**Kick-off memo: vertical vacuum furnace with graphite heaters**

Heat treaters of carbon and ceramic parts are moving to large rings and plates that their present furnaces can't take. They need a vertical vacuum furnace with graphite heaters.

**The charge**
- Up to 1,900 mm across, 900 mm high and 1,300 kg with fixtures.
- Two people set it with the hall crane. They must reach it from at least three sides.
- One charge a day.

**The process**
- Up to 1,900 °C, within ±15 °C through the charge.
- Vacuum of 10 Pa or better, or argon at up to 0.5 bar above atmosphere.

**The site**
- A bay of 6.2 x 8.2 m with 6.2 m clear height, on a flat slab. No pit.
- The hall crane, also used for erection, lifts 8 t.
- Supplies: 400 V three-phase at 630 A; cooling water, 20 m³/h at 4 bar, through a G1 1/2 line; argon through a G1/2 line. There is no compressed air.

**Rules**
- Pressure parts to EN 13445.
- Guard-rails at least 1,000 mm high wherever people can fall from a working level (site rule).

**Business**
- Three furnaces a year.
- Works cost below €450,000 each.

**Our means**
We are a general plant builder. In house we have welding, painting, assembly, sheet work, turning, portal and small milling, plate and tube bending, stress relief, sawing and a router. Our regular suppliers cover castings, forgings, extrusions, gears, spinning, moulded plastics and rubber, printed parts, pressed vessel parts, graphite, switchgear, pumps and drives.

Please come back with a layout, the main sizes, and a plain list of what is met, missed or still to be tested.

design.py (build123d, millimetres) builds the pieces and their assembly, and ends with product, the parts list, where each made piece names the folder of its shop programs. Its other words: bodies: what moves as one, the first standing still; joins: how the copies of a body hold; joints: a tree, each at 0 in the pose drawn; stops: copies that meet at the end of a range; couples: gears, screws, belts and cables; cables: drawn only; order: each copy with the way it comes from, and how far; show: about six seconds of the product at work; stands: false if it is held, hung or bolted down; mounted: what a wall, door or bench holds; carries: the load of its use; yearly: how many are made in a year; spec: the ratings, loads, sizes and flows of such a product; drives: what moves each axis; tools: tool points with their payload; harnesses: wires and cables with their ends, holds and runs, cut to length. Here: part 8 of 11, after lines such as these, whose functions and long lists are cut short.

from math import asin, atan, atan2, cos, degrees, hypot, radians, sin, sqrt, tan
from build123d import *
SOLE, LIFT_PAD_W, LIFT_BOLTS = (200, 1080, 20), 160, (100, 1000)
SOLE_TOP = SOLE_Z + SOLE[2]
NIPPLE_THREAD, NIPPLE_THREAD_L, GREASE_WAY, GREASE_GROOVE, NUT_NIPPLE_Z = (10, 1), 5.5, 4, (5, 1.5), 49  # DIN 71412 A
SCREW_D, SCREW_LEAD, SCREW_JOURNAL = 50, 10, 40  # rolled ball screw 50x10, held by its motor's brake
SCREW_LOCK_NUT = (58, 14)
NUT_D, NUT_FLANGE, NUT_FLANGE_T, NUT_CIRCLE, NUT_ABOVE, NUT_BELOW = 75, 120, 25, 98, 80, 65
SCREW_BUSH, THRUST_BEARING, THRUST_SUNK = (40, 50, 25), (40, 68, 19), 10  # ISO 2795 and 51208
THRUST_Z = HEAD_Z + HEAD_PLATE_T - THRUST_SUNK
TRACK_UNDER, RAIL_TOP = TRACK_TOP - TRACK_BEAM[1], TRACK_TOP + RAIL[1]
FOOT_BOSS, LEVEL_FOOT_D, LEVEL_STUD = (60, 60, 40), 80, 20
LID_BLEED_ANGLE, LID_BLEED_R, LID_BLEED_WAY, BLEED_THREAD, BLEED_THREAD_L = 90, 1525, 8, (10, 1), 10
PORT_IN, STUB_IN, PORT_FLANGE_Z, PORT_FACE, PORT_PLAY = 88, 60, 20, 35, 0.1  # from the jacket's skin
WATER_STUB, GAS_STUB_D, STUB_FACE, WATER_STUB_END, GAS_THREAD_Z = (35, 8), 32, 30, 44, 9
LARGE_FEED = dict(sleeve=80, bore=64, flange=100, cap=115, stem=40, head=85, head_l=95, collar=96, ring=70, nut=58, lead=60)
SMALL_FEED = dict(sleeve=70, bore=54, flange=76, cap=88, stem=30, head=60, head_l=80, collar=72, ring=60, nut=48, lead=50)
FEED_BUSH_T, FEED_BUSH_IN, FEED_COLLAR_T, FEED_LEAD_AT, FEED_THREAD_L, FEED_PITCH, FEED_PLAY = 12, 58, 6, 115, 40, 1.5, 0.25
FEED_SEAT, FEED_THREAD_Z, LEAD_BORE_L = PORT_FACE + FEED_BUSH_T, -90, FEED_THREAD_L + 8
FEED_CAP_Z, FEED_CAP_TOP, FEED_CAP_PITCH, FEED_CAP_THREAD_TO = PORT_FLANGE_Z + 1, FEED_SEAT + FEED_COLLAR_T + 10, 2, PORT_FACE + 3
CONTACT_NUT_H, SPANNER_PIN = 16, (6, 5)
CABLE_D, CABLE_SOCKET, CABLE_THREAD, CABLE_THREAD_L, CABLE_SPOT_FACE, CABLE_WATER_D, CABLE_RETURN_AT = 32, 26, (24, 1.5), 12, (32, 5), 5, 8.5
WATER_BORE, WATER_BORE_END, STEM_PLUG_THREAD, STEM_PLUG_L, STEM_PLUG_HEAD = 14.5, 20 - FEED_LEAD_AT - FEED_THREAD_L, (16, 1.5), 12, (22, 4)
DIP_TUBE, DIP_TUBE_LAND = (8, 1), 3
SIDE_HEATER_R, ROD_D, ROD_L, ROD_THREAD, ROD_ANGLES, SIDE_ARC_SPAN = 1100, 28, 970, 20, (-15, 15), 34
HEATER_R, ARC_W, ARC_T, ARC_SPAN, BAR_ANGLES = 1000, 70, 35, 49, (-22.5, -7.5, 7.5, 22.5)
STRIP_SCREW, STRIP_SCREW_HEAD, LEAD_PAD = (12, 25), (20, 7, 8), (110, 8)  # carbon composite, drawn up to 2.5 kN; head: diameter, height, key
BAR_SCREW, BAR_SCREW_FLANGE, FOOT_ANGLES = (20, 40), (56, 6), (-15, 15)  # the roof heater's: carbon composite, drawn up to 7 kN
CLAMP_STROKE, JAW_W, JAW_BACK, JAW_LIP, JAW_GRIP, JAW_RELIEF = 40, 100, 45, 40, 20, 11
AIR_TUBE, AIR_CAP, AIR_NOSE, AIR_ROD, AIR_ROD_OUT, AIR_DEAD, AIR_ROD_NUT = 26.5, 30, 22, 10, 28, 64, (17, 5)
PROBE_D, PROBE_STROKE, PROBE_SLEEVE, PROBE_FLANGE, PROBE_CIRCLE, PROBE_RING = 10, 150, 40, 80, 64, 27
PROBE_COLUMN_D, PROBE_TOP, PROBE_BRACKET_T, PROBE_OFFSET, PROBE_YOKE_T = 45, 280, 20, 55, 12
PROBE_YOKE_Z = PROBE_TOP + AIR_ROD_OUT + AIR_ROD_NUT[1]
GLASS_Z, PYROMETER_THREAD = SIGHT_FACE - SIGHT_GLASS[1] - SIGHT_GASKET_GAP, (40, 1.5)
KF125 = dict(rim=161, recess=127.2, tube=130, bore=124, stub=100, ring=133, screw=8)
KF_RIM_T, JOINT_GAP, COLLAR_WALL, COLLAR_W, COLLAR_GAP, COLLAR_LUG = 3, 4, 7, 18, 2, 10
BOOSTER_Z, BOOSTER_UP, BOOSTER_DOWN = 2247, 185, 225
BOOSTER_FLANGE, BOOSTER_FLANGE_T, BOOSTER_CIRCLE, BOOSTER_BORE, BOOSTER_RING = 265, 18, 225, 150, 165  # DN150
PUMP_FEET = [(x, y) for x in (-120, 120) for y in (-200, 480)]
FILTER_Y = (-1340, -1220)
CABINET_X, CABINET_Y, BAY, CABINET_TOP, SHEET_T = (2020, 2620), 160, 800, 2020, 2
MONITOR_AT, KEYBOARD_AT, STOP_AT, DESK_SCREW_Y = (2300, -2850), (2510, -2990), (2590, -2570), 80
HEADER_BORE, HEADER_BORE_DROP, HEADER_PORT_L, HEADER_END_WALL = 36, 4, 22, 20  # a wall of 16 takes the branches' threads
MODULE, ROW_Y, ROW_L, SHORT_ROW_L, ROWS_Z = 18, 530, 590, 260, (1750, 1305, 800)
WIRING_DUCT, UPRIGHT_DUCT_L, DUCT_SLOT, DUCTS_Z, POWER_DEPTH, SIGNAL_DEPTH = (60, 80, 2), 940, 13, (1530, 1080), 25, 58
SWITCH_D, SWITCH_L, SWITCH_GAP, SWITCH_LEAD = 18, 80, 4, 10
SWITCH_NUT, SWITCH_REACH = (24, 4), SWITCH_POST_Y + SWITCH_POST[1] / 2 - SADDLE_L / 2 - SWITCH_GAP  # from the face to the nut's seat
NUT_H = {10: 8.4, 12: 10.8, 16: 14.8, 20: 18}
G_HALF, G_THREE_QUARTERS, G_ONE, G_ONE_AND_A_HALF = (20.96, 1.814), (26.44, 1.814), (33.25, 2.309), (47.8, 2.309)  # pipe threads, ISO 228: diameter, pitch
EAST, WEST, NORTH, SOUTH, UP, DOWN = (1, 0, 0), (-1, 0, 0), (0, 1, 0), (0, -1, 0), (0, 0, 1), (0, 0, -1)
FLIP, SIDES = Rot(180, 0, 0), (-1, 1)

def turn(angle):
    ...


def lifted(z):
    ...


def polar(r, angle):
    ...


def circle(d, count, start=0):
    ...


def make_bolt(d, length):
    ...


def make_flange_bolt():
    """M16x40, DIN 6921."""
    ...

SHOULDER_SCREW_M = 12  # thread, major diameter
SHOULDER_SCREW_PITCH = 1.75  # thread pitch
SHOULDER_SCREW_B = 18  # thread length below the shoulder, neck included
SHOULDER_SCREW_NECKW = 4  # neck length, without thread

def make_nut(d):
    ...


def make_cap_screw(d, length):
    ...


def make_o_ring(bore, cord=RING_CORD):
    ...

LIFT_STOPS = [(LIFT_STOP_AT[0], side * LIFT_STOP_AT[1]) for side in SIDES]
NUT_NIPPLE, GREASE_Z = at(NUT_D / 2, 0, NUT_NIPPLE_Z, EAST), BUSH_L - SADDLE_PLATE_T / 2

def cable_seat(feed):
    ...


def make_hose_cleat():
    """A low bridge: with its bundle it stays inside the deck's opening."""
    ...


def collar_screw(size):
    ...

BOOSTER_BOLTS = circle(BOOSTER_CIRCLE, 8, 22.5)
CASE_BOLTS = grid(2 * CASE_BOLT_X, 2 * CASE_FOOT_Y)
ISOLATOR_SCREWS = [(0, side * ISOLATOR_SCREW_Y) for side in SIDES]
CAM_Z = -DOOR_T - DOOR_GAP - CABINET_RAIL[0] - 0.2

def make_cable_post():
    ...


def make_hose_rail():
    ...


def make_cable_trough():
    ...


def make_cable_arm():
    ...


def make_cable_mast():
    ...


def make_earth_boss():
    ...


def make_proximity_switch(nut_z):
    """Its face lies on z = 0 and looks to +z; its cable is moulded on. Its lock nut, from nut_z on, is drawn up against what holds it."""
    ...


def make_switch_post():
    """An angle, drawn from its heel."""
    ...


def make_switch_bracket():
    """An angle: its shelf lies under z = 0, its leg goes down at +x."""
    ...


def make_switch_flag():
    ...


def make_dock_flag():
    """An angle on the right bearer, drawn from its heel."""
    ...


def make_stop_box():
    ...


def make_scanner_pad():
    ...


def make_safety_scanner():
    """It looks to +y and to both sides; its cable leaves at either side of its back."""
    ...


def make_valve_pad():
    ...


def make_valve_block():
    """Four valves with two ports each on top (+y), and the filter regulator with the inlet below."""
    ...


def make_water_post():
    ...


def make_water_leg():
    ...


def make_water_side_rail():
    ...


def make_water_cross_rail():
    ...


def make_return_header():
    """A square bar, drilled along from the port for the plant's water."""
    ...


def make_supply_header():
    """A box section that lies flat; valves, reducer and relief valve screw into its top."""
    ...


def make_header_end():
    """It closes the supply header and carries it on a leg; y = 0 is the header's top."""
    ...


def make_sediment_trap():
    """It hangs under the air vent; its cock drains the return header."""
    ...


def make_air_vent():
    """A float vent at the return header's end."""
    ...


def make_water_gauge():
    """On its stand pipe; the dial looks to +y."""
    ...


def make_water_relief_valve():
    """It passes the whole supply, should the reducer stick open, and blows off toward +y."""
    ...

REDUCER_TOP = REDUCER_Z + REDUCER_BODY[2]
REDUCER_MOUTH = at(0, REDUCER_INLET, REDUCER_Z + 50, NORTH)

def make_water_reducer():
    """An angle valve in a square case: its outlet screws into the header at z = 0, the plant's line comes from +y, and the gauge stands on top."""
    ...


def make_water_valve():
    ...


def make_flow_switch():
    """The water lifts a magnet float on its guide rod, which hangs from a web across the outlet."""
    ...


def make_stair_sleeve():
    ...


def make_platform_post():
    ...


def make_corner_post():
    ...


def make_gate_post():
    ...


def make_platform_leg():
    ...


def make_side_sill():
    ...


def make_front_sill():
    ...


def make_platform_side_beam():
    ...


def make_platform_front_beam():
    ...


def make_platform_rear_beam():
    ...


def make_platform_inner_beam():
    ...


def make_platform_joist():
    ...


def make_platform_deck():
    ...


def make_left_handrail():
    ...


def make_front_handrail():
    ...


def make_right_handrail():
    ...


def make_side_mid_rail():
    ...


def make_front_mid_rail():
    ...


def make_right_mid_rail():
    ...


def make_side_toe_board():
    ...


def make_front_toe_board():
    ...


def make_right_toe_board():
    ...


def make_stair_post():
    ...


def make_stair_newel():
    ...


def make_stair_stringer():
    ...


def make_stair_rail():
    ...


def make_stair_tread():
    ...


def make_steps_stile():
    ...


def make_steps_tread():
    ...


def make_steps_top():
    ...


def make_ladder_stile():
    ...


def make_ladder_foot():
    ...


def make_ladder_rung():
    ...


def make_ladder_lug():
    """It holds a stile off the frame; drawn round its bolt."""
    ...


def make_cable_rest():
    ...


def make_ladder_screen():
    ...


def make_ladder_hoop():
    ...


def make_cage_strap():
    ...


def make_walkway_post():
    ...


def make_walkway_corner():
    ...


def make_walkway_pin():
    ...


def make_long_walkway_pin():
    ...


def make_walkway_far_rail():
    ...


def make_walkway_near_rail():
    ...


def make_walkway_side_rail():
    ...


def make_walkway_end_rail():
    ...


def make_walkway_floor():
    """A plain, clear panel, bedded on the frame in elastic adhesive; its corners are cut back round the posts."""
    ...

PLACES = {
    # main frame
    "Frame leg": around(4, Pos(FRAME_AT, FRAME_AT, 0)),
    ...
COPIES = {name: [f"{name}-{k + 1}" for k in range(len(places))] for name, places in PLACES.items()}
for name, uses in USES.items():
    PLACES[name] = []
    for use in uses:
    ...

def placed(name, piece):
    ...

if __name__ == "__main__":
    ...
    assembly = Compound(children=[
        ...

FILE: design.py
        *placed("Cable trough", make_cable_trough()),  # Cable trough
        *placed("Cable post", make_cable_post()),  # Cable post
        *placed("Cable arm", make_cable_arm()),  # Cable arm
        *placed("Earth boss", make_earth_boss()),  # Earth boss
        *placed("Switch post", make_switch_post()),  # Switch post
        *placed("Switch bracket", make_switch_bracket()),  # Switch bracket
        *placed("Switch flag", make_switch_flag()),  # Switch flag
        *placed("Dock flag", make_dock_flag()),  # Dock flag
        *placed("Limit switch", make_proximity_switch(-SWITCH_REACH - SWITCH_NUT[1])),  # Limit switch
        *placed("Stop box", make_stop_box()),  # Stop box
        *placed("Scanner pad", make_scanner_pad()),  # Scanner pad
        *placed("Safety scanner", make_safety_scanner()),  # Safety scanner
        *placed("Cable mast", make_cable_mast()),  # Cable mast
        *placed("Hose cleat", make_hose_cleat()),  # Hose cleat
        *placed("Hose rail", make_hose_rail()),  # Hose rail
        *placed("Valve pad", make_valve_pad()),  # Valve pad
        *placed("Valve block", make_valve_block()),  # Valve block
        *placed("Water post", make_water_post()),  # Water post
        *placed("Water leg", make_water_leg()),  # Water leg
        *placed("Water side rail", make_water_side_rail()),  # Water side rail
        *placed("Water cross rail", make_water_cross_rail()),  # Water cross rail
        *placed("Supply header", make_supply_header()),  # Supply header
        *placed("Header end", make_header_end()),  # Header end
        *placed("Air vent", make_air_vent()),  # Air vent
        *placed("Sediment trap", make_sediment_trap()),  # Sediment trap
        *placed("Return header", make_return_header()),  # Return header
        *placed("Water gauge", make_water_gauge()),  # Water gauge
        *placed("Water relief valve", make_water_relief_valve()),  # Water relief valve
        *placed("Water reducer", make_water_reducer()),  # Water reducer
        *placed("Water valve", make_water_valve()),  # Water valve
        *placed("Flow switch", make_flow_switch()),  # Flow switch
        *placed("Platform post", make_platform_post()),  # Platform post
        *placed("Corner post", make_corner_post()),  # Corner post
        *placed("Gate post", make_gate_post()),  # Gate post
        *placed("Platform leg", make_platform_leg()),  # Platform leg
        *placed("Side sill", make_side_sill()),  # Side sill
        *placed("Front sill", make_front_sill()),  # Front sill
        *placed("Platform side beam", make_platform_side_beam()),  # Platform side beam
        *placed("Platform front beam", make_platform_front_beam()),  # Platform front beam
        *placed("Platform rear beam", make_platform_rear_beam()),  # Platform rear beam
        *placed("Platform inner beam", make_platform_inner_beam()),  # Platform inner beam
        *placed("Platform joist", make_platform_joist()),  # Platform joist
        *placed("Platform deck", make_platform_deck()),  # Platform deck
        *placed("Left handrail", make_left_handrail()),  # Left handrail
        *placed("Front handrail", make_front_handrail()),  # Front handrail
        *placed("Right handrail", make_right_handrail()),  # Right handrail
        *placed("Side mid rail", make_side_mid_rail()),  # Side mid rail
        *placed("Front mid rail", make_front_mid_rail()),  # Front mid rail

        *placed("Right mid rail", make_right_mid_rail()),  # Right mid rail
        *placed("Side toe board", make_side_toe_board()),  # Side toe board
        *placed("Front toe board", make_front_toe_board()),  # Front toe board
        *placed("Right toe board", make_right_toe_board()),  # Right toe board
        *placed("Steps stile", make_steps_stile()),  # Steps stile
        *placed("Steps tread", make_steps_tread()),  # Steps tread
        *placed("Steps top", make_steps_top()),  # Steps top
        *placed("Stair post", make_stair_post()),  # Stair post
        *placed("Stair newel", make_stair_newel()),  # Stair newel
        *placed("Stair stringer", make_stair_stringer()),  # Stair stringer
        *placed("Stair rail", make_stair_rail()),  # Stair rail
        *placed("Stair tread", make_stair_tread()),  # Stair tread
        *placed("Stair sleeve", make_stair_sleeve()),  # Stair sleeve
        *placed("Stair bolt", make_bolt(10, 120)),  # Stair bolt
        *placed("Nut M10", make_nut(10)),  # Nut M10
        *placed("Ladder foot", make_ladder_foot()),  # Ladder foot
        *placed("Ladder stile", make_ladder_stile()),  # Ladder stile
        *placed("Ladder rung", make_ladder_rung()),  # Ladder rung
        *placed("Ladder lug", make_ladder_lug()),  # Ladder lug
        *placed("Cable rest", make_cable_rest()),  # Cable rest
        *placed("Ladder screen", make_ladder_screen()),  # Ladder screen
        *placed("Ladder hoop", make_ladder_hoop()),  # Ladder hoop
        *placed("Cage strap", make_cage_strap()),  # Cage strap
        *placed("Walkway pin", make_walkway_pin()),  # Walkway pin
        *placed("Long walkway pin", make_long_walkway_pin()),  # Long walkway pin
        *placed("Walkway post", make_walkway_post()),  # Walkway post
        *placed("Walkway corner", make_walkway_corner()),  # Walkway corner
        *placed("Walkway far rail", make_walkway_far_rail()),  # Walkway far rail
        *placed("Walkway near rail", make_walkway_near_rail()),  # Walkway near rail
        *placed("Walkway end rail", make_walkway_end_rail()),  # Walkway end rail
        *placed("Walkway side rail", make_walkway_side_rail()),  # Walkway side rail
        *placed("Walkway floor", make_walkway_floor()),  # Walkway floor
        *placed("Bolt M10x25", make_bolt(10, 25)),  # Bolt M10x25
        *placed("Bolt M12x25", make_bolt(12, 25)),  # Bolt M12x25
        *placed("Bolt M12x35", make_bolt(12, 35)),  # Bolt M12x35
        *placed("Bolt M16x35", make_bolt(16, 35)),  # Bolt M16x35
        *placed("Bolt M16x50", make_bolt(16, 50)),  # Bolt M16x50
        *placed("Flange bolt M16x40", make_flange_bolt()),  # Flange bolt M16x40
        *placed("Screw M5x12", make_cap_screw(5, 12)),  # Screw M5x12
        *placed("Screw M6x16", make_cap_screw(6, 16)),  # Screw M6x16
        *placed("Screw M8x30", make_cap_screw(8, 30)),  # Screw M8x30
        *placed("Screw M10x55", make_cap_screw(10, 55)),  # Screw M10x55
        *placed("O-ring 60x3", make_o_ring(SMALL_FEED["ring"])),  # O-ring 60x3
    ])


# ---------------------------------------------------------------- the parts list
STEEL, SHEET, STAINLESS = "mild steel S235", "steel DC01", "stainless steel 304"
RED, PALE_GREEN, GREEN, MINT, ORANGE = "#8a0c14 paint", "#9dbf9a paint", "#4c9c14 paint", "#45b583 paint", "#a85a14 paint"
GREY, LIGHT_GREY, DARK_GREY, VIOLET, BLUE, TEAL, SLATE = "#8e8e8e paint", "#c4c4c4 paint", "#666666 paint", "#cf9fdc paint", "#6fb1e8 paint", "#12705f paint", "#4f7385 paint"
SAME_AS = {
    "Rail tie": "tie",
    "Side sleeve": "large_sleeve",
    "Side bush": "large_bush",
    "Side stem": "large_stem",
    "Side cap": "large_cap",
    "Side contact nut": "large_contact_nut",
    "Stand foot": "leg_foot", "Rack foot": "leg_foot",
}


def made(material, finish, *names):
    return {name: {"folder": SAME_AS.get(name, name.lower().replace(" ", "_")), "material": material, "finish": finish} for name in names}


def standard(size, *names):
    return {name: {"bought": size} for name in names}


def bought(name, what, material, finish, grams, *threads):
    return {name: {"bought": what, "material": material, "finish": finish, "grams": grams, **({"threads": list(threads)} if threads else {})}}


def thread(d, pitch, z0, z1, place=Pos(), male=False):
    return {"male": male, "d": d, "pitch": pitch, "from": list((place * lifted(z0)).position), "to": list((place * lifted(z1)).position)}


def tapped(d, pitch, z0, z1, points):
    return [thread(d, pitch, z0, z1, Pos(*xy, 0)) for xy in points]


def stud(d, pitch, z0, z1):
    return thread(d, pitch, z0, z1, male=True)


def geared_motor(what, names, grams):
    looks = [("aluminium", GREY), ("bronze", "steel"), ("aluminium", GREY), ("steel", "steel")]
    return {k: v for i, name in enumerate(names) for k, v in bought(name, what, *looks[i], grams[i]).items()}


def air_cylinder(case, rod, stroke, grams):
    what = f"air cylinder 25x{stroke} ISO 6432, double acting, with reed switches and push-in fittings"
    return bought(case, what, "stainless steel", VIOLET, grams[0], stud(AIR_NOSE, 1.5, 0, AIR_NOSE)) | bought(rod, what, "stainless steel", "stainless steel", grams[1], stud(AIR_ROD, 1.25, AIR_ROD_OUT, AIR_ROD_OUT + 22))


def transformer(name, what, finish, grams):
    return bought(name, what, "steel", finish, grams, *tapped(12, 1.75, 0, 30, CASE_BOLTS))


def collar(name, standard_size, size, grams):
    tap = thread(size["screw"], {6: 1, 8: 1.25}[size["screw"]], -COLLAR_LUG - COLLAR_GAP, -2 * COLLAR_LUG - COLLAR_GAP, turn(180) * collar_screw(size))
    return bought(name, f"half of a two-screw clamp {standard_size}", "aluminium", "aluminium", grams, tap)


def hinged_clamp(name, standard_size, grams):
    what = f"wing-nut clamp {standard_size}"
    return bought(name, what, "aluminium", "aluminium", grams[0]) | bought(f"{name} bow", what, "aluminium", "aluminium", grams[1])


def several(names, *details):
    return {k: v for name in names for k, v in bought(name, *details).items()}


LIFT_SCREW_TOP = THRUST_Z + THRUST_BEARING[2] - SOLE_TOP
PIECES = {
    # main frame, lift, track and carriage
    **made(STEEL, RED, "Frame leg", "Deck beam", "Floor beam", "Deck brace", "Frame knee", "Deck plate", "Chamber pad", "Lift pad", "Anchor lug", "Frame cleat"),
    **made(STEEL, GREY, "Lift sole", "Torque lug", "Saddle floor", "Saddle roof", "Saddle face", "Saddle back", "Saddle end", "Lift head plate", "Lift head post", "Lift head web", "Lift head cap", "Head shim"),
    **made(STEEL, GREY, "Table beam", "Table plate", "Table shim", "Table gusset", "Table arm", "Table bridge", "Table side", "Table rail", "Dock plate"),
    **made(STEEL, GREY, "Track beam", "Track rail", "Rail tie", "Track end", "Foot boss"),
    **made(STEEL, GREY, "Carriage beam", "Carriage cap", "Carriage bar", "Carriage bearer", "Wheel cheek", "Carriage post", "Post cap", "Torque boss"),
    **made(STEEL, "blackened steel", "Lift column", "Lift stop"),
    **made("bronze CuSn12", "bronze", "Column bush"),
    **bought("Column wiper", "wiper ring 170x180x7/10, NBR in a steel case", "rubber", "black rubber", 75),
    **bought("Grease nipple", "grease nipple M10x1, DIN 71412 A", "steel", "zinc steel", 6, stud(*NIPPLE_THREAD, -NIPPLE_THREAD_L, 0)),
    **made("alloy steel 42CrMo4", "steel", "Idle axle", "Drive axle"),
    **made("steel C45", "steel", "Guide wheel", "Wide wheel"),
    **geared_motor("worm gearbox 075, 30:1, with motor IEC 90L 400 V 1.5 kW, spring-applied brake 20 N m 24 V and encoder", ("Lift gearbox", "Lift worm wheel", "Lift motor", "Lift rotor"), (5400, 1200, 18200, 2900)),
    **geared_motor("worm gearbox 063, 80:1, with torque arm and motor IEC 80 400 V 0.55 kW", ("Travel gearbox", "Travel worm wheel", "Travel motor", "Travel rotor"), (4300, 950, 8850, 1380)),
    **bought("Lift screw", "ball screw 50x10 with flange nut of six circuits and safety nut, static rating 200 kN, ends machined", "steel", "steel", 30500, stud(SCREW_JOURNAL, 1.5, LIFT_SCREW_TOP - 1, LIFT_SCREW_TOP + 18)),
    **bought("Lift nut", "ball screw 50x10 with flange nut of six circuits and safety nut, static rating 200 kN, ends machined", "steel", "steel", 4100, *tapped(10, 1.5, -NUT_FLANGE_T, 0, circle(NUT_CIRCLE, 4, 45)),
             thread(*NIPPLE_THREAD, -NIPPLE_THREAD_L - 2, 0, NUT_NIPPLE)),
    **bought("Safety nut", "ball screw 50x10 with flange nut of six circuits and safety nut, static rating 200 kN, ends machined", "bronze", "bronze", 1400),
    **bought("Screw bush", "oil-filled sintered bronze bush 40x50x25, ISO 2795", "bronze", "bronze", 120),
    **bought("Thrust bearing seat", "thrust ball bearing 51208", "steel", "steel", 180),
    **bought("Thrust bearing washer", "thrust ball bearing 51208", "steel", "steel", 90),
    **bought("Axle bearing housing", "flange bearing UCFL210, with set screws", "cast iron", GREY, 1850),
    **bought("Axle bearing ring", "flange bearing UCFL210, with set screws", "steel", "steel", 350),
    **bought("Drive key", "parallel key DIN 6885 A 8x7x80", "steel", "steel", 34),
    **bought("Wheel key", "parallel key DIN 6885 A 14x9x50", "steel", "steel", 46),
    **bought("Levelling foot", "levelling foot M20, 80 across, with lock nut and two anchor holes", "steel", "zinc steel", 830, stud(LEVEL_STUD, 2.5, TRACK_UNDER - FOOT_BOSS[2], TRACK_UNDER - 8)),
    **bought("Buffer", "rubber buffer 40x30 M8", "rubber", "black rubber", 60, stud(8, 1.25, -12, 0)),
    **made("rubber", "black rubber", "Lid pad"),
    # chamber and lid
    **made(STAINLESS, "stainless steel", "Lid flange", "Lid leg", "Lid foot", "Hearth stool", "Middle stool", "Floor tray", "Side sleeve", "Small sleeve"),
    **made(STAINLESS, "stainless steel", "Chamber flange", "Chamber shell", "Front jacket", "Rear jacket", "Water baffle", "Crown duct", "Water stub", "Gas stub", "Chamber foot", "Foot gusset", "Cable cleat"),
    **made(STAINLESS, "stainless steel", "Cage lug", "Cage ring", "Cage wall", "Cage hanger", "Probe port", "Sight port", "Sight cover"),
    **made(STAINLESS, "stainless steel", "Lid baffle", "Tray hub", "Tray skirt"),
    **bought("Lid bleed screw", "bleed valve M10x1, self-sealing", "brass", "nickel", 12, stud(*BLEED_THREAD, 2 - BLEED_THREAD_L, 0)),
    # The heads come plain; their ports are bored in line through both walls once they are welded on, and are drawn here as finished
    **bought("Lid dish", "torispherical head 3030x20, 304, without holes", "stainless steel", "stainless steel", 1339000),
    **bought("Lid jacket", "torispherical head 3080x6, 304, without holes", "stainless steel", "stainless steel", 442000),
    **bought("Chamber head", "torispherical head 3090x20, 304, without holes", "stainless steel", "stainless steel", 1404000),
    **bought("Jacket head", "torispherical head 3140x6, 304, without holes", "stainless steel", "stainless steel", 460000),
    **bought("Bleed cap", "cap G3/4 with bleed screw and seal", "stainless steel", "stainless steel", 45, thread(*G_THREE_QUARTERS, -11, 0)),
    **bought("Gas plug", "screw plug DIN 908 G1/2 with FKM seal", "stainless steel", "stainless steel", 48, stud(*G_HALF, -14, 0)),
    **bought("Argon valve", "proportional gas valve G1/2 with pressure transmitter 0 to 2 bar, 24 V 8 W", "stainless steel", VIOLET, 950, stud(*G_HALF, -14, 0), thread(*G_HALF, 70, 85)),
    **bought("Lid seal", "O-ring 3098x12 FKM, 60 Shore A", "rubber", "black rubber", 2050),
    **made("alloy steel 42CrMo4", "blackened steel", "Clamp jaw", "Lid guide"),
    **made(STEEL, "zinc steel", "Clamp bridge"),
    **air_cylinder("Clamp cylinder", "Clamp rod", CLAMP_STROKE, (200, 90)),
    # hot zone
    # The lining is a stiff board of carbon-bonded graphite fibre. It comes moulded, graphitised and cut to size
    **bought("Floor felt", "rigid graphite felt disc 2490x200, 2200 C, 0.17 g/cm3", "graphite fibre board", "graphite", 163400),
    **bought("Side felt", "rigid graphite felt cylinder 2760x2360x1443 of bonded staves, 2200 C, 0.17 g/cm3", "graphite fibre board", "graphite", 392700),
    **bought("Roof felt", "rigid graphite felt disc 2760x200, 2200 C, 0.17 g/cm3", "graphite fibre board", "graphite", 203300),
    **made("bronze CuAl10", "bronze", "Hanger bush"),
    **made("graphite", "graphite", "Hearth post", "Middle post", "Hearth beam", "Hearth cap", "Side lead", "Upper side arc", "Lower side arc", "Heater rod", "Sight tube", "Sight well"),
    **made("graphite", "graphite", "Bottom lead", "Roof lead", "Bottom arc", "Heater link", "Heater strip", "Roof arc", "Heater sector"),
    **bought("Bar screw", "hexagon flange screw M20x40, carbon-fibre composite (CFC)", "carbon-fibre composite", "graphite", 55, stud(BAR_SCREW[0], 2.5, -BAR_SCREW[1], 0)),
    **bought("Strip screw", "low-head socket screw M12x25, carbon-fibre composite (CFC)", "carbon-fibre composite", "graphite", 7, stud(STRIP_SCREW[0], 1.75, -STRIP_SCREW[1], 0)),
    **bought("Lead bolt", "graphite hexagon screw M16x70", "graphite", "graphite", 34, stud(16, 2, -70, 0)),
    **bought("Hearth screw", "hexagon screw M16x90, carbon-fibre composite (CFC)", "carbon-fibre composite", "graphite", 36, stud(16, 2, -90, 0)),
    **bought("Rod nut", "graphite hexagon nut M20", "graphite", "graphite", 15, thread(ROD_THREAD, 2.5, 0, NUT_H[ROD_THREAD])),
    **made("copper", "copper", "Side stem", "Small stem", "Side contact nut", "Small contact nut"),
    **made("PTFE", "white plastic", "Side bush", "Small bush"),
    **made("phenolic laminate", "#8a7355 plastic", "Side cap", "Small cap"),
    **bought("Screw lock nut", "slotted lock nut M40x1.5, 58 x 14, with radial locking screws", "steel", "steel", 130, thread(SCREW_JOURNAL, 1.5, 0, SCREW_LOCK_NUT[1])),
    # instruments
    **made(STAINLESS, VIOLET, "Probe gland", "Probe bracket", "Probe yoke"),
    **air_cylinder("Probe cylinder", "Probe rod", PROBE_STROKE, (260, 150)),
    **bought("Wall thermocouple", "duplex thermocouple type C, molybdenum sheath 10x750", "molybdenum", "stainless steel", 420, stud(12, 1, PROBE_YOKE_Z, PROBE_YOKE_Z + PROBE_YOKE_T)),
    **bought("Roof thermocouple", "duplex thermocouple type C, molybdenum sheath 10x980", "molybdenum", "stainless steel", 510, stud(12, 1, PROBE_YOKE_Z, PROBE_YOKE_Z + PROBE_YOKE_T)),
    **bought("Lid thermocouple", "duplex thermocouple type C to 2300 C, hafnia in a tungsten sheath 10x700, with vacuum gland G1/2", "tungsten", "stainless steel", 820, stud(*G_HALF, -14, 0)),
    **bought("Sight glass", "quartz glass disc 60x10", "glass", "clear", 62),
    **made("rubber FKM", "black rubber", "Sight gasket"),
    **bought("Pyrometer", "two-colour pyrometer 700 to 2500 C, 24 V, M40x1.5", "aluminium", "aluminium", 600, stud(*PYROMETER_THREAD, -20, 0)),
    # vacuum system
    **made(STAINLESS, "stainless steel", "Main pipe", "Gauge header", "Gauge header cap", "Relief pipe", "Bypass pipe", "Down pipe", "Booster adapter", "Trap stay", "Booster seat", "Trap rim", "Exhaust pipe", "Exhaust branch"),
    **made(STAINLESS, VIOLET, "Trap inlet", "Trap top", "Trap bottom", "Trap end"),
    **bought("Flange KF125", "weld stub KF125", "stainless steel", "stainless steel", 1400),
    **bought("Flange KF63", "weld stub KF63", "stainless steel", "stainless steel", 760),
    **bought("Branch flange", "weld stub KF25", "stainless steel", "stainless steel", 55),
    **bought("Exhaust flange", "weld stub KF40", "stainless steel", "stainless steel", 85),
    **bought("Main ring", "centring ring KF125 with FKM O-ring", "stainless steel", "stainless steel", 90),
    **bought("Dust basket", "filter basket DN125 of stainless gauze", "stainless steel", "stainless steel", 680),
    **bought("Ring KF63", "centring ring KF63 with FKM O-ring", "stainless steel", "stainless steel", 50),
    **bought("Branch ring", "centring ring KF25 with FKM O-ring", "stainless steel", "stainless steel", 12),
    **bought("Exhaust ring", "centring ring KF40 with FKM O-ring", "stainless steel", "stainless steel", 18),
    **collar("Main clamp", "KF125", KF125, 240),
    **hinged_clamp("Clamp KF63", "KF63", (85, 105)),
    **hinged_clamp("Exhaust clamp", "KF40", (48, 65)),
    **hinged_clamp("Branch clamp", "KF25", (35, 49)),
    **bought("Vacuum gauge", "Pirani gauge KF25, 24 V", "aluminium", VIOLET, 130),
    **bought("Vent valve", "vent valve KF25, 24 V 8 W", "aluminium", VIOLET, 550),
    **bought("Relief valve", "relief valve KF25, 0.7 bar", "stainless steel", VIOLET, 350),
    **bought("Main valve", "butterfly valve KF125 with spring-return air actuator 40 N m", "aluminium", VIOLET, 8200),
    **bought("Main valve disc", "butterfly valve KF125 with spring-return air actuator 40 N m", "stainless steel", "stainless steel", 950),
    **bought("Bypass valve", "angle valve KF63, air operated", "aluminium", VIOLET, 3600),
    **bought("Bypass hose", "corrugated metal hose KF63", "stainless steel", "stainless steel", 1600),
    **bought("Bellows", "bellows DN150 with weld ends", "stainless steel", "#6b5a52 steel", 2600),
    **bought("Foreline bellows", "bellows DN63 with weld ends", "stainless steel", "stainless steel", 550),
    **bought("Booster", "lobe booster pump 2500 m3/h, 400 V 7.5 kW", "cast iron", VIOLET, 370000,
             *tapped(12, 1.75, BOOSTER_UP - BOOSTER_FLANGE_T, BOOSTER_UP, BOOSTER_BOLTS), *tapped(12, 1.75, -BOOSTER_DOWN, BOOSTER_FLANGE_T - BOOSTER_DOWN, BOOSTER_BOLTS)),
    **bought("Vane pump", "rotary vane pump 250 m3/h, 400 V 5.5 kW", "cast iron", VIOLET, 200000, *tapped(10, 1.5, 0, 18, PUMP_FEET)),
    **bought("Oil filter", "twin pump oil filter", "aluminium", TEAL, 7000, *tapped(8, 1.25, -18, 0, [(0, y - sum(FILTER_Y) / 2) for y in FILTER_Y])),
    **bought("Compressor", "piston compressor, 35 litres, 8 bar, 400 V 1.5 kW, with pressure switch", "steel", BLUE, 32000),
    **made(STEEL, MINT, "Stand foot", "Stand leg", "Stand long rim", "Stand short rim", "Stand long rail", "Stand short rail", "Booster bearer"),
    **made(STEEL, "#8d8178 paint", "Portal post", "Portal bar"),
    **made(STEEL, "#a9c8e6 paint", "Pump bed"),
    # transformers, cabinet, console and water stand
    **transformer("Side transformer", "water-cooled furnace transformer 200 kVA, 400 V to 36 V, three-phase, with insulating terminal cover IP2X", "#a4a4a4 paint", 950000),
    **transformer("Roof transformer", "water-cooled furnace transformer 100 kVA, 400 V to 21 V, three-phase, with insulating terminal cover IP2X", DARK_GREY, 550000),
    **transformer("Bottom transformer", "water-cooled furnace transformer 100 kVA, 400 V to 21 V, three-phase, with insulating terminal cover IP2X", DARK_GREY, 550000),
    **made(STEEL, ORANGE, "Rack foot", "Rack leg", "Rack outer beam", "Rack inner beam", "Rack cap", "Rack end bar", "Rack front bar", "Rack rear bar"),
    **made(STEEL, "#6f9f55 paint", "Cabinet skid", "Cabinet sill"),
    **made(STEEL, RED, "Plinth front", "Plinth side", "Water post", "Water leg", "Water side rail", "Water cross rail"),
    **made(STEEL, LIGHT_GREY, "Cabinet mullion", "Cabinet rail", "Mounting rail", "Interlock bar", "Console jamb"),
    **made(SHEET, LIGHT_GREY, "Cabinet floor", "Cabinet side", "Vent side", "Entry back", "Cabinet back", "Cabinet door", "Console shell", "Console door"),
    **made(SHEET, "#a52a28 paint", "Cabinet roof", "Entry roof"),
    **made(SHEET, RED, "Console plinth", "Console top"),
    **made("galvanised steel DX51D", "zinc steel", "Control plate", "Power plate"),
    **bought("Inverter", "inverter 400 V 1.5 kW with safe torque off", "ABS", "dark grey plastic", 1700),
    **bought("Main breaker", "moulded-case circuit breaker and isolator, three-pole, 400 V 630 A, with rotary drive, box and tap-off terminals", "PA6", "dark grey plastic", 9500),
    **bought("Heater contactor", "contactor, three-pole, 400 V 630 A, coil 24 V 10 W, with box and tap-off terminals", "PA6", "light grey plastic", 12000),
    **bought("Large thyristor", "thyristor power controller, three-phase, 400 V 300 A, with fuses, fan and bus port", "aluminium", "dark grey plastic", 24000),
    **bought("Small thyristor", "thyristor power controller, three-phase, 400 V 150 A, with fuses, fan and bus port", "aluminium", "dark grey plastic", 10500),
    **bought("Earth bar", "earth terminal block, two ways of 240 mm2", "brass", "brass", 1900),
    **made("copper", "copper", "Link bar"),
    **bought("Link shroud", "terminal shroud, three-pole, IP2X", "PC V0", "light grey plastic", 110),
    **bought("Isolator plate", "side-mounted rotary handle with shaft, for padlocks", "PA6", "yellow plastic", 120, *tapped(5, 0.8, 0, 12, ISOLATOR_SCREWS)),
    **bought("Isolator handle", "side-mounted rotary handle with shaft, for padlocks", "steel", "red plastic", 600),
    **bought("Isolator drive", "cable operator for a 630 A breaker, with push-pull cable 1.5 m", "steel", "zinc steel", 1100),
    **bought("DIN rail", f"DIN rail TS35x7.5, {ROW_L} long", "steel", "zinc steel", 210),
    **bought("Short DIN rail", f"DIN rail TS35x7.5, {SHORT_ROW_L} long", "steel", "zinc steel", 95),
    **bought("Supply unit", "power supply for DIN rail, 400 V three-phase to 24 V 20 A, with fused outputs", "ABS", "light grey plastic", 1200),
    **bought("Line breakers", "eight three-pole circuit breakers for DIN rail, 400 V, 6 to 20 A, with busbar", "PA6", "white plastic", 3000),
    **bought("Motor starter", "motor starter for DIN rail, 400 V 7.5 kW, with overload relay, coil 24 V", "PA6", "dark grey plastic", 1100),
    **bought("Controller", "programmable controller for DIN rail, 24 V 20 W", "ABS", "dark grey plastic", 1400),
    **bought("Safety relay", "two-channel safety relay for DIN rail, 24 V 3 W", "PA6", "yellow plastic", 350),
    **bought("Temperature limiter", "safety temperature limiter for DIN rail, three type C and three 4-20 mA inputs, each with its own trip, 24 V 4 W", "PA6", "light grey plastic", 300),
    **bought("Motor terminals", "row of 16 terminal blocks for DIN rail, 6 mm2, with end stops", "PA6", "light grey plastic", 420),
    **bought("Signal terminals", "bus coupler with input, output and through terminals for DIN rail, 24 V 10 W", "PA6", "light grey plastic", 750),
    **bought("Wiring duct", f"slotted wiring duct 60x80 with lid, self-adhesive, {ROW_L} long", "PVC", "grey plastic", 330),
    **bought("Upright duct", f"slotted wiring duct 60x80 with lid, self-adhesive, {UPRIGHT_DUCT_L} long", "PVC", "grey plastic", 280),
    **several(("Cable entry", "Field entry"), "cable entry plate for a 112x36 cut-out", "rubber", "black rubber", 70),
    **several(("Mains entry", "Primary entry"), "cable entry plate for a 300x80 cut-out", "rubber", "black rubber", 480),
    **bought("Console grommet", "grommet for a 25 hole", "rubber", "black rubber", 8),
    **bought("Door gasket", "door seal 15x25, hollow EPDM profile, self-adhesive", "rubber", "black rubber", 1000),
    **bought("Limit switch", "inductive proximity switch M18x1, 8 mm, 24 V, with lock nut and moulded cable", "brass", "nickel", 110, stud(SWITCH_D, 1, 10 - SWITCH_L, 0)),
    **bought("Door switch", "fail-safe inductive interlock switch M18x1, 5 mm, 24 V, with lock nut and moulded cable", "brass", "nickel", 120, stud(SWITCH_D, 1, 10 - SWITCH_L, 0)),
    **made(STEEL, RED, "Cable post", "Cable arm", "Hose rail", "Valve pad", "Switch post", "Switch bracket", "Scanner pad"),
    **made(SHEET, RED, "Cable trough"),
    **made(STEEL, "steel", "Earth boss", "Stair sleeve"),
    **made(STEEL, GREY, "Floor duct", "Cable mast", "Switch flag", "Dock flag"),
    **made(STAINLESS, "stainless steel", "Hose cleat"),
    **bought("Valve block", "air valve block, three 5/2 and two 3/2 valves 24 V 1 W, with bus node, input modules and filter regulator 6 bar", "aluminium", "aluminium", 2600),
    **bought("Filter fan", "snap-in filter fan 255, 24 V 40 W", "ABS", "light grey plastic", 1900),
    **bought("Inlet filter", "snap-in inlet filter 323 with hose-proof hood, IP56", "ABS", "light grey plastic", 1900),
    **bought("Exhaust fan", "snap-in exhaust filter fan 323, 900 m3/h free, 24 V 120 W", "ABS", "light grey plastic", 3600),
    **bought("Earth stud", "weld-on earth stud M6x12 with flange, toothed lock washer and nut", "steel", "copper", 9),
    **bought("Door hinge", "weld-on hinge 12x50", "steel", LIGHT_GREY, 55),
    **several(("Left knuckle", "Right knuckle"), "weld-on hinge 12x50", "steel", LIGHT_GREY, 25),
    **bought("Lock body", "quarter-turn lock with lever", "zinc", LIGHT_GREY, 150, stud(22, 1.5, -16, -SHEET_T)),
    **bought("Lock handle", "quarter-turn lock with lever", "zinc", LIGHT_GREY, 130, thread(6, 1, CAM_Z, CAM_Z + 14)),
    **bought("Door lock nut", "thin nut M22x1.5", "steel", "zinc steel", 12, thread(22, 1.5, 0, 6)),
    **bought("Lock cam", "lock cam 45 with screw M6", "steel", "zinc steel", 35, stud(6, 1, CAM_Z, CAM_Z + 10)),
    **bought("Monitor", "panel computer 24 inch on a foot, 24 V 60 W", "ABS", "dark grey plastic", 6500, *tapped(5, 0.8, 0, 12, [(0, side * DESK_SCREW_Y) for side in SIDES])),
    **bought("Keyboard", "industrial keyboard, USB", "ABS", "dark grey plastic", 1100, *tapped(5, 0.8, 0, 12, [(0, side * DESK_SCREW_Y) for side in SIDES])),
    **bought("Stop button", "emergency stop button 22 mm, 2 NC, with M12 socket", "PA6", "red plastic", 60, stud(22, 1, -12, 0)),
    **bought("Stop button nut", "ring nut M22x1", "PA6", "black plastic", 3, thread(22, 1, 0, 6)),
    **bought("Stop box", "emergency stop button in a box, 2 NC, with cable gland", "PC", "yellow plastic", 190),
    **bought("Safety scanner", "safety laser scanner, 275 degrees, protective field 5.5 m, two safety outputs, 24 V 5 W, with cable", "aluminium", "yellow paint", 800),
    **made(STAINLESS, SLATE, "Supply header", "Header end", "Return header"),
    **bought("Air vent", "automatic float air vent G1/2, 10 bar", "brass", SLATE, 190, stud(*G_HALF, -12, 0)),
    **bought("Sediment trap", "sediment trap G1/2 with drain cock, 10 bar", "brass", SLATE, 620, stud(*G_HALF, 0, 8)),
    **bought("Water gauge", "pressure gauge 63, 0 to 4 bar, on a stand pipe G1/2", "stainless steel", "#26323a paint", 480, stud(*G_HALF, -12, 0)),
    **bought("Water relief valve", "full-lift relief valve G1 for water, 2.5 bar, 24 m3/h", "brass", SLATE, 1500, stud(*G_ONE, -14, 0)),
    **bought("Water reducer", "pressure reducing valve G1 1/2 for water, angle pattern, set to 2 bar", "brass", SLATE, 4200, stud(*G_ONE_AND_A_HALF, -15, 0), thread(*G_HALF, REDUCER_TOP - 15, REDUCER_TOP), thread(*G_ONE_AND_A_HALF, -HEADER_PORT_L, 0, REDUCER_MOUTH)),
    **bought("Water valve", "ball valve G3/4", "brass", "nickel", 290, stud(*G_THREE_QUARTERS, -9, 0)),
    **bought("Flow switch", "water flow switch G3/4, 24 V, with moulded cable", "brass", "nickel", 680, stud(*G_THREE_QUARTERS, -12, 0)),
    # platform, stairs and ladders
    **made(STEEL, PALE_GREEN, "Platform post", "Corner post", "Gate post", "Platform leg", "Side sill", "Front sill", "Platform side beam", "Platform front beam", "Platform rear beam", "Platform inner beam", "Platform joist"),
    **made(STEEL, PALE_GREEN, "Platform deck", "Left handrail", "Front handrail", "Right handrail", "Side mid rail", "Front mid rail", "Right mid rail", "Side toe board", "Front toe board", "Right toe board"),
    **made(STEEL, GREEN, "Stair post", "Stair newel", "Stair stringer", "Stair rail", "Stair tread"),
    **made(STEEL, GREY, "Steps stile", "Steps tread", "Steps top", "Ladder foot", "Ladder stile", "Ladder rung", "Ladder lug", "Cable rest", "Ladder screen", "Ladder hoop", "Cage strap"),
    **made(STEEL, GREY, "Walkway post", "Walkway corner", "Walkway far rail", "Walkway near rail", "Walkway end rail", "Walkway side rail"),
    **made("PC", "clear", "Walkway floor"),
    **made(STAINLESS, "stainless steel", "Walkway pin", "Long walkway pin"),
    # screws, nuts and O-rings; the screws of the lift, the carriage, the clamps and the pumps go in with thread locker, the water fittings with sealant
    **bought("Flange bolt M16x40", "hex flange bolt M16 x 40, class 8.8, zinc plated, DIN 6921", "steel, class 8.8", "zinc steel", 114, stud(16, 2, -40, -4)),
    **bought("Lid bolt", "shoulder screw 16 x 40, M12, ISO 7379, 12.9", "alloy steel 12.9", "blackened steel", 108, stud(SHOULDER_SCREW_M, SHOULDER_SCREW_PITCH, -SHOULDER_SCREW_B, -SHOULDER_SCREW_NECKW)),
    **standard("ISO4017 M10x120", "Stair bolt"),
    **standard("ISO4017 M10x25", "Bolt M10x25"),
    **standard("ISO4017 M12x25", "Bolt M12x25"),
    **standard("ISO4017 M12x35", "Bolt M12x35"),
    **standard("ISO4017 M16x35", "Bolt M16x35"),
    **standard("ISO4017 M16x50", "Bolt M16x50"),
    **standard("ISO4032 M10", "Nut M10"),
    **standard("ISO4762 M10x25", "Column foot screw"),
    **standard("ISO4762 M10x55", "Screw M10x55"),
    **standard("ISO4762 M5x12", "Screw M5x12"),
    **standard("ISO4762 M5x30", "Bracket screw"),
    **standard("ISO4762 M6x16", "Screw M6x16"),
    **standard("ISO4762 M6x25", "Gland screw"),
    **standard("ISO4762 M8x30", "Screw M8x30"),
    **standard("ORING 10x3", "Rod seal"),
    **standard("ORING 165x3", "O-ring 165x3"),
    **standard("ORING 27x3", "Probe seal"),
    **standard("ORING 49x3", "Sight seal"),
    **standard("ORING 60x3", "O-ring 60x3"),
    **standard("ORING 70x3", "Side stem seal"),
}
# Threads by which made pieces screw into each other, or take the plant's lines
for name, feed, heaters in (("Side", LARGE_FEED, ["Side"]), ("Small", SMALL_FEED, ["Roof", "Bottom"])):
    end = FEED_SEAT + feed["head_l"]
    PIECES |= bought(f"{name} stem plug", f"bubbler tube 8x1, {end - WATER_BORE_END - DIP_TUBE[0]} long, on a screw plug M16x1.5 with FKM seal", "brass", "brass", 75, stud(*STEM_PLUG_THREAD, end + 2 - STEM_PLUG_L, end))
    PIECES[f"{name} stem"]["threads"] = [stud(feed["stem"], FEED_PITCH, -FEED_LEAD_AT - FEED_THREAD_L, FEED_THREAD_Z), thread(*STEM_PLUG_THREAD, end - STEM_PLUG_L, end), thread(*CABLE_THREAD, -CABLE_THREAD_L, 0, cable_seat(feed))]
    PIECES[f"{name} contact nut"]["threads"] = [thread(feed["stem"], FEED_PITCH, 0, CONTACT_NUT_H)]
    PIECES[f"{name} sleeve"]["threads"] = [stud(feed["flange"], FEED_CAP_PITCH, PORT_FLANGE_Z, PORT_FACE)]
    PIECES[f"{name} cap"]["threads"] = [thread(feed["flange"], FEED_CAP_PITCH, FEED_CAP_Z, FEED_CAP_THREAD_TO)]
    for heater in heaters:
        PIECES[f"{heater} lead"]["threads"] = [thread(feed["stem"], FEED_PITCH, 4 - LEAD_BORE_L, 0)]
PIECES["Heater rod"]["threads"] = [stud(ROD_THREAD, 2.5, 3 - ARC_T, 0), stud(ROD_THREAD, 2.5, ROD_L, ROD_L + ARC_T + NUT_H[ROD_THREAD] + 3)]
PIECES["Lower side arc"]["threads"] = tapped(ROD_THREAD, 2.5, 0, ARC_T, [polar(SIDE_HEATER_R, angle) for angle in ROD_ANGLES])
PIECES["Lift stop"]["threads"] = [stud(16, 2, -18, 0)]
PIECES["Lift sole"]["threads"] = tapped(16, 2, 0, SOLE[2], LIFT_STOPS)
PIECES["Gas stub"]["threads"] = [thread(*G_HALF, GAS_THREAD_Z, STUB_FACE)]
PIECES["Water stub"]["threads"] = [stud(*G_THREE_QUARTERS, STUB_FACE, WATER_STUB_END)]
PIECES["Return header"]["threads"] = [thread(*G_ONE_AND_A_HALF, -HEADER_PORT_L, 0)]
PIECES["Bypass hose"]["flexible"] = True


# ---------------------------------------------------------------- copies and joins
def copies(*names):
    """Each name is a piece or a use, for all its copies, or one copy."""
    return [copy for name in names for copy in COPIES.get(name, [name])]


def share(k, n, *names):
    """The k-th of n equal shares of each piece's copies."""
    return [copy for name in names for i, copy in enumerate(copies(name)) if i * n // len(PLACES[name]) == k]


def place_of(copy):
    name, number = copy.rsplit("-", 1)
    return PLACES[name][int(number) - 1]


def point(place, z=0):
    return [round(v, 3) for v in (place * lifted(z)).position]


def heading(place, way=UP):
    return [round(v, 6) + 0 for v in (place * Pos(*way)).position - place.position]


def each(how, name, *others):
    """Joins the copies of a piece to those of each other piece, share by share."""
    counts = lambda other: min(len(copies(name)), len(copies(other)))
    return [[a, b, how] for other in others for k in range(counts(other)) for a in share(k, counts(other), name) for b in share(k, counts(other), other)]


def every(how, name, *others):
    return [[a, b, how] for a in copies(name) for b in copies(*others)]


def pairs(how, name, other, *numbers):
    """For each copy of the first piece, the number or numbers of the other's copies that it joins."""
    return [[copy, *copies(f"{other}-{k}"), how] for copy, ks in zip(copies(name), numbers) for k in (ks if isinstance(ks, tuple) else (ks,))]


def clamped(clamp, *flanges):
    return [[copy, flange, "clamp"] for k, both in enumerate(flanges) for copy in share(k, len(flanges), clamp) for flange in copies(*both)]


RAIL_ROWS = (["Supply unit", "Line breakers"], ["Motor starter", "Controller", "Safety relay", "Temperature limiter"], ["Motor terminals", "Signal terminals"])
JOINS = [
    # main frame
    *pairs("weld", "Floor beam", "Frame leg", (1, 4), (1, 2), (2, 3), (3, 4)),
    *pairs("weld", "Deck beam", "Frame leg", (1, 4), (1, 2), (2, 3), (3, 4)),
    *pairs("weld", "Deck brace", "Deck beam", (1, 2), (2, 3), (3, 4), (1, 4)),
    *each("weld", "Frame knee", "Deck beam"), *pairs("weld", "Frame leg", "Frame knee", (2, 3), (4, 5), (6, 7), (1, 8)),
    *each("weld", "Deck plate", "Frame leg", "Deck brace"), *pairs("weld", "Deck plate", "Deck beam", (1, 2), (2, 3), (3, 4), (1, 4)),
    *each("weld", "Chamber pad", "Deck beam"),
    *pairs("weld", "Lower lift pad", "Floor beam", 1, 3),
    *pairs("weld", "Upper lift pad", "Deck beam", 1, 3),
    *pairs("weld", "Anchor lug", "Floor beam", (1, 2), (2, 3), (3, 4), (1, 4)),
    *pairs("weld", "Frame cleat", "Frame leg", (), (), (), 1), *pairs("weld", "Frame cleat", "Deck beam", 1, 1, 2),
    *pairs("weld", "Floor duct", "Floor beam", (1, 3)),
    *every("weld", "Floor beam-1", "Cable post", "Cable trough", "Earth boss"), *every("weld", "Deck beam-1", "Cable post"),
    *pairs("weld", "Switch post", "Floor beam", 1, 3), *pairs("weld", "Switch post", "Deck beam", 1, 3),
    *pairs("weld", "Cable arm", "Cable post", 1),
    *pairs("weld", "Hose rail", "Frame leg", 1),
    *pairs("weld", "Switch bracket", "Floor beam", 4, 2, 2),
    *pairs("weld", "Scanner pad", "Frame leg", 2), *pairs("weld", "Scanner pad", "Floor beam", (), 4, 1),
    *pairs("weld", "Valve pad", "Frame leg", 4),
    # saddles and heads
    *each("weld", "Torque lug", "Lift sole"),
    *each("weld", "Saddle face", "Saddle floor", "Saddle roof"),
    *each("weld", "Saddle back", "Saddle floor", "Saddle roof"),
    *each("weld", "Saddle end", "Saddle floor", "Saddle roof", "Saddle face", "Saddle back"),
    *each("weld", "Lift head post", "Lift head plate", "Lift head cap"),
    *each("weld", "Lift head web", "Lift head plate", "Lift head cap"), *pairs("weld", "Lift head web", "Lift head post", (1, 2), (1, 2), (3, 4), (3, 4)),
    # table and track
    *each("weld", "Table plate", "Table beam"),
    *each("weld", "Table gusset", "Table beam", "Table plate"),
    *each("weld", "Table arm", "Table beam"),
    *every("weld", "Table bridge", "Table beam"),
    *every("weld", "Table side", "Table beam"),
    *each("weld", "Table rail", "Table bridge"), *every("weld", "Table rail", "Table beam"), *pairs("weld", "Table rail", "Table arm", (1, 3), (2, 4)),
    *each("weld", "Table tie", "Table arm"),
    *each("weld", "Table boss", "Table arm"),
    *pairs("weld", "Dock post", "Table tie", 2),
    *each("weld", "Track rail", "Track beam"),
    *every("weld", "Track tie", "Track beam"),
    *each("weld", "Track end", "Track beam", "Track rail"),
    *each("weld", "Track boss", "Track beam"),
    # carriage
    *each("weld", "Carriage beam", "Front cap", "Tail cap"),
    *every("weld", "Carriage beam", "Carriage bar"), *every("weld", "Carriage bar-3", "Carriage bearer"), *pairs("weld", "Dock flag", "Carriage bearer", 2),
    *pairs("weld", "Dock lug", "Carriage bar", 3),
    *pairs("weld", "Carriage beam", "Wheel cheek", (1, 2, 5, 6), (3, 4, 7, 8)),
    *pairs("weld", "Carriage beam", "Carriage post", (2, 3), (1, 4)),
    *each("weld", "Post cap", "Carriage post"),
    *pairs("weld", "Torque boss", "Wheel cheek", 5),
    *every("weld", "Carriage beam-2", "Cable mast", "Switch flag"), *pairs("weld", "Carriage cleat", "Carriage bar", 2),
    # lid
    *each("weld", "Lid dish", "Lid flange"), *every("weld", "Lid flange-1", "Lid flange-2"),
    *each("weld", "Lid jacket", "Lid flange"),
    *each("weld", "Lid leg", "Lid jacket", "Lid flange"),
    *each("weld", "Lid foot", "Lid leg"),
    *each("weld", "Lid water stub", "Lid jacket"),
    *each("weld", "Hearth stool", "Lid dish"),
    *each("weld", "Middle stool", "Lid dish"),
    *every("weld", "Lid dish", "Lid baffle", "Tray hub", "Tray skirt", "Lid probe stub", "Sight port-3"), *every("weld", "Lid jacket", "Lid probe stub", "Sight port-3"),
    *each("weld", "Floor tray", "Tray hub"),
    *each("weld", "Bottom sleeve", "Lid dish", "Lid jacket"),
    # chamber and cage
    *each("weld", "Chamber shell", "Chamber flange"), *every("weld", "Chamber flange-1", "Chamber flange-2"),
    *each("weld", "Front jacket", "Chamber flange"),
    *each("weld", "Rear jacket", "Chamber flange", "Front jacket"),
    *each("weld", "Chamber head", "Chamber shell"),
    *each("weld", "Jacket head", "Front jacket", "Rear jacket"),
    *each("weld", "Water baffle", "Chamber shell"),
    *every("weld", "Crown duct", "Water baffle-3", "Chamber head"),
    *pairs("weld", "Rear jacket", "Water stub", (1, 2, 3, 4, 6)), *pairs("weld", "Jacket head", "Water stub", 5),
    *each("weld", "Wall gas stub", "Chamber shell"), *pairs("weld", "Front jacket", "Gas stub", (1, 2)), *pairs("weld", "Rear jacket", "Gas stub", 3),
    *pairs("weld", "Front jacket", "Chamber foot", (1, 4)), *pairs("weld", "Rear jacket", "Chamber foot", (2, 3)),
    *each("weld", "Foot gusset", "Chamber foot"), *pairs("weld", "Front jacket", "Foot gusset", (1, 2, 7, 8)), *pairs("weld", "Rear jacket", "Foot gusset", (3, 4, 5, 6)),
    *pairs("weld", "Front jacket", "Cable cleat", (1, 2, 11, 12, 13, 14, 15, 16)), *pairs("weld", "Rear jacket", "Cable cleat", (3, 4, 5, 6, 7, 8, 9, 10)),
    *pairs("weld", "Front jacket", "Hose cleat", (1, 2, 3, 4, 11, 12)), *pairs("weld", "Rear jacket", "Hose cleat", (5, 6, 7, 8, 9, 10)),
    *each("weld", "Riser cleat", "Rear jacket"),

    *pairs("weld", "Cage lug", "Chamber flange", 2, 1, 1, 2),
    *each("weld", "Side sleeve", "Chamber shell"), *pairs("weld", "Front jacket", "Side sleeve", (1, 5, 6)), *pairs("weld", "Rear jacket", "Side sleeve", (2, 3, 4)),
    *each("weld", "Roof sleeve", "Chamber shell"), *pairs("weld", "Front jacket", "Roof sleeve", (1, 5, 6)), *pairs("weld", "Rear jacket", "Roof sleeve", (2, 3, 4)),
    *pairs("weld", "Chamber shell", "Probe port", 1), *pairs("weld", "Front jacket", "Probe port", 1), *pairs("weld", "Chamber head", "Probe port", (2, 3)),
    *pairs("weld", "Jacket head", "Probe port", (2, 3)),
    *pairs("weld", "Chamber shell", "Sight port", 1), *pairs("weld", "Front jacket", "Sight port", 1), *pairs("weld", "Chamber head", "Sight port", 2),
    *pairs("weld", "Jacket head", "Sight port", 2),
    *each("weld", "Main nozzle", "Chamber shell", "Front jacket"),
    *each("weld", "Bypass nozzle", "Chamber shell", "Front jacket"),
    *every("weld", "Jacket head", "Walkway pin", "Long walkway pin"),
    *each("weld", "Cage wall", "Cage ring"),
    *each("weld", "Cage hanger", "Cage wall"),
    # vacuum lines
    *each("weld", "Main pipe flange", "Main pipe"),
    *each("weld", "Gauge header", "Main pipe"),
    *each("weld", "Gauge header cap", "Gauge header"),
    *each("weld", "Relief pipe", "Main pipe"),
    *pairs("weld", "Main pipe", "Branch flange", 3), *pairs("weld", "Gauge header", "Branch flange", (1, 2)), *pairs("weld", "Relief pipe", "Branch flange", 4),
    *each("weld", "Trap bottom", "Trap top"),
    *each("weld", "Trap inlet", "Trap top", "Trap bottom"),
    *each("weld", "Trap rim", "Trap top", "Trap bottom"),
    *each("weld", "Trap flange", "Trap inlet"),
    *each("weld", "Bellows", "Trap bottom"),
    *each("weld", "Booster adapter", "Bellows"),
    *each("weld", "Trap stay", "Booster adapter"),
    *each("weld", "Bypass flange", "Bypass pipe"),
    *each("weld", "Down pipe flange", "Down pipe"),
    *each("weld", "Foreline bellows", "Booster seat", "Foreline flange"),
    *each("weld", "Exhaust branch", "Exhaust pipe"),
    *pairs("weld", "Exhaust pipe", "Exhaust flange", 2), *pairs("weld", "Exhaust branch", "Exhaust flange", 1),
    # pump stand and transformer frame
    *each("weld", "Stand foot", "Stand leg"),
    *pairs("weld", "Stand long rim", "Stand leg", (1, 3), (2, 4)),
    *every("weld", "Stand short rim", "Stand long rim"), *pairs("weld", "Stand short rim", "Stand leg", (3, 4), (1, 2)),
    *pairs("weld", "Stand long rail", "Stand leg", (1, 3), (2, 4)),
    *pairs("weld", "Stand short rail", "Stand leg", (3, 4), (1, 2)),
    *each("weld", "Pump bed", "Stand long rail"),
    *every("weld", "Booster bearer", "Stand long rim"),
    *each("weld", "Portal post", "Pump bed"),
    *each("weld", "Portal bar", "Portal post"),
    *each("weld", "Rack foot", "Rack leg"),
    *each("weld", "Rack outer beam", "Rack leg"),
    *pairs("weld", "Rack outer beam", "Rack cap", (1, 2)), *pairs("weld", "Rack inner beam", "Rack cap", (3, 4)),
    *each("weld", "Rack end bar", "Rack outer beam", "Rack inner beam"),
    *each("weld", "Rack front bar", "Rack outer beam", "Rack inner beam"),
    *each("weld", "Rack rear bar", "Rack outer beam", "Rack inner beam"),
    # cabinet, console and water stand
    *every("weld", "Cabinet sill", "Cabinet skid"),
    *each("weld", "Plinth front", "Cabinet skid"), *pairs("weld", "Plinth front", "Plinth front", 3, 4),
    *each("weld", "Plinth side", "Cabinet skid", "Plinth front"),
    *each("weld", "Cabinet floor", "Plinth front", "Plinth side"),
    *every("weld", "Cabinet floor", "Cabinet side", "Vent side"),
    *each("weld", "Cabinet mullion", "Cabinet floor"),
    *pairs("weld", "Cabinet floor", "Cabinet rail", (1, 2, 3, 4)), *pairs("weld", "Cabinet side", "Cabinet rail", (1, 2, 5, 6)), *pairs("weld", "Vent side", "Cabinet rail", (3, 4, 7, 8)),
    *pairs("weld", "Cabinet mullion", "Cabinet rail", (1, 3, 5, 7), (2, 4, 6, 8)),
    *pairs("weld", "Entry back", "Cabinet side", 1), *pairs("weld", "Entry back", "Cabinet mullion", 1),
    *pairs("weld", "Cabinet back", "Vent side", 1), *pairs("weld", "Cabinet back", "Cabinet mullion", 1),
    *every("weld", "Cabinet roof", "Cabinet side-1", "Entry roof"), *pairs("weld", "Entry roof", "Vent side", 1),
    *pairs("weld", "Entry back", "Mounting rail", (1, 2)), *pairs("weld", "Cabinet back", "Mounting rail", (3, 4)),
    *pairs("weld", "Control plate", "Mounting rail", (1, 2)),
    *pairs("weld", "Power plate", "Mounting rail", (3, 4)),
    *pairs("weld", "Interlock bar", "Cabinet mullion", 2),
    *[join for k, side in enumerate(("Cabinet side", "Vent side")) for join in every("weld", side, *share(k, 2, "Cabinet hinge", "Side earth stud"))],
    *each("weld", "Cabinet door", "Door earth stud"),
    *pairs("weld", "Cabinet door", "Left knuckle", (1, 2, 3, 4)),
    *pairs("weld", "Cabinet door", "Right knuckle", (), (1, 2, 3, 4)),
    *each("weld", "Console shell", "Console plinth"),
    *each("weld", "Console jamb", "Console plinth", "Console shell"),
    *each("weld", "Console top", "Console shell", "Console jamb"),
    *pairs("weld", "Console hinge", "Console jamb", 1, 1),
    *each("weld", "Console knuckle", "Console door"),
    *each("weld", "Water side rail", "Water post", "Water leg"),
    *every("weld", "Water cross rail", "Water post"),
    *each("weld", "Header end", "Supply header", "Water leg"),
    *every("weld", "Return header", "Water post"),
    # platform and stairs
    *pairs("weld", "Side sill", "Platform post", (1, 2), (2, 3), (), 5), *pairs("weld", "Corner post", "Side sill", 3), *pairs("weld", "Platform leg", "Side sill", (3, 4)),
    *pairs("weld", "Front sill", "Platform post", (1, 4), 4), *pairs("weld", "Corner post", "Front sill", 2),
    *pairs("weld", "Platform side beam", "Platform post", (1, 2), (2, 3), (), 5), *pairs("weld", "Corner post", "Platform side beam", 3), *pairs("weld", "Gate post", "Platform side beam", 3),
    *pairs("weld", "Platform leg", "Platform side beam", (3, 4)),
    *pairs("weld", "Platform front beam", "Platform post", (1, 4), 4), *pairs("weld", "Corner post", "Platform front beam", 2),
    *pairs("weld", "Platform rear beam", "Platform post", 3, 5),
    *each("weld", "Platform inner beam", "Platform front beam", "Platform rear beam"),
    *each("weld", "Platform joist", "Platform inner beam"),
    *each("weld", "Platform deck", "Platform leg", "Platform side beam", "Platform front beam", "Platform rear beam", "Platform inner beam", "Platform joist"),
    *pairs("weld", "Left handrail", "Platform post", (1, 2, 3)),
    *each("weld", "Front handrail", "Corner post", "Left handrail"), *pairs("weld", "Front handrail", "Platform post", (1, 4)),
    *each("weld", "Right handrail", "Gate post"), *pairs("weld", "Right handrail", "Platform post", 5),
    *pairs("weld", "Side mid rail", "Platform post", (1, 2), (2, 3)),
    *pairs("weld", "Front mid rail", "Platform post", (1, 4), 4), *pairs("weld", "Corner post", "Front mid rail", 2),
    *each("weld", "Right mid rail", "Gate post"), *pairs("weld", "Right mid rail", "Platform post", 5),
    *each("weld", "Side toe board", "Platform deck"), *pairs("weld", "Side toe board", "Platform post", (1, 2), (2, 3)),
    *each("weld", "Front toe board", "Platform deck"), *pairs("weld", "Front toe board", "Platform post", (1, 4), 4), *pairs("weld", "Corner post", "Front toe board", 2),
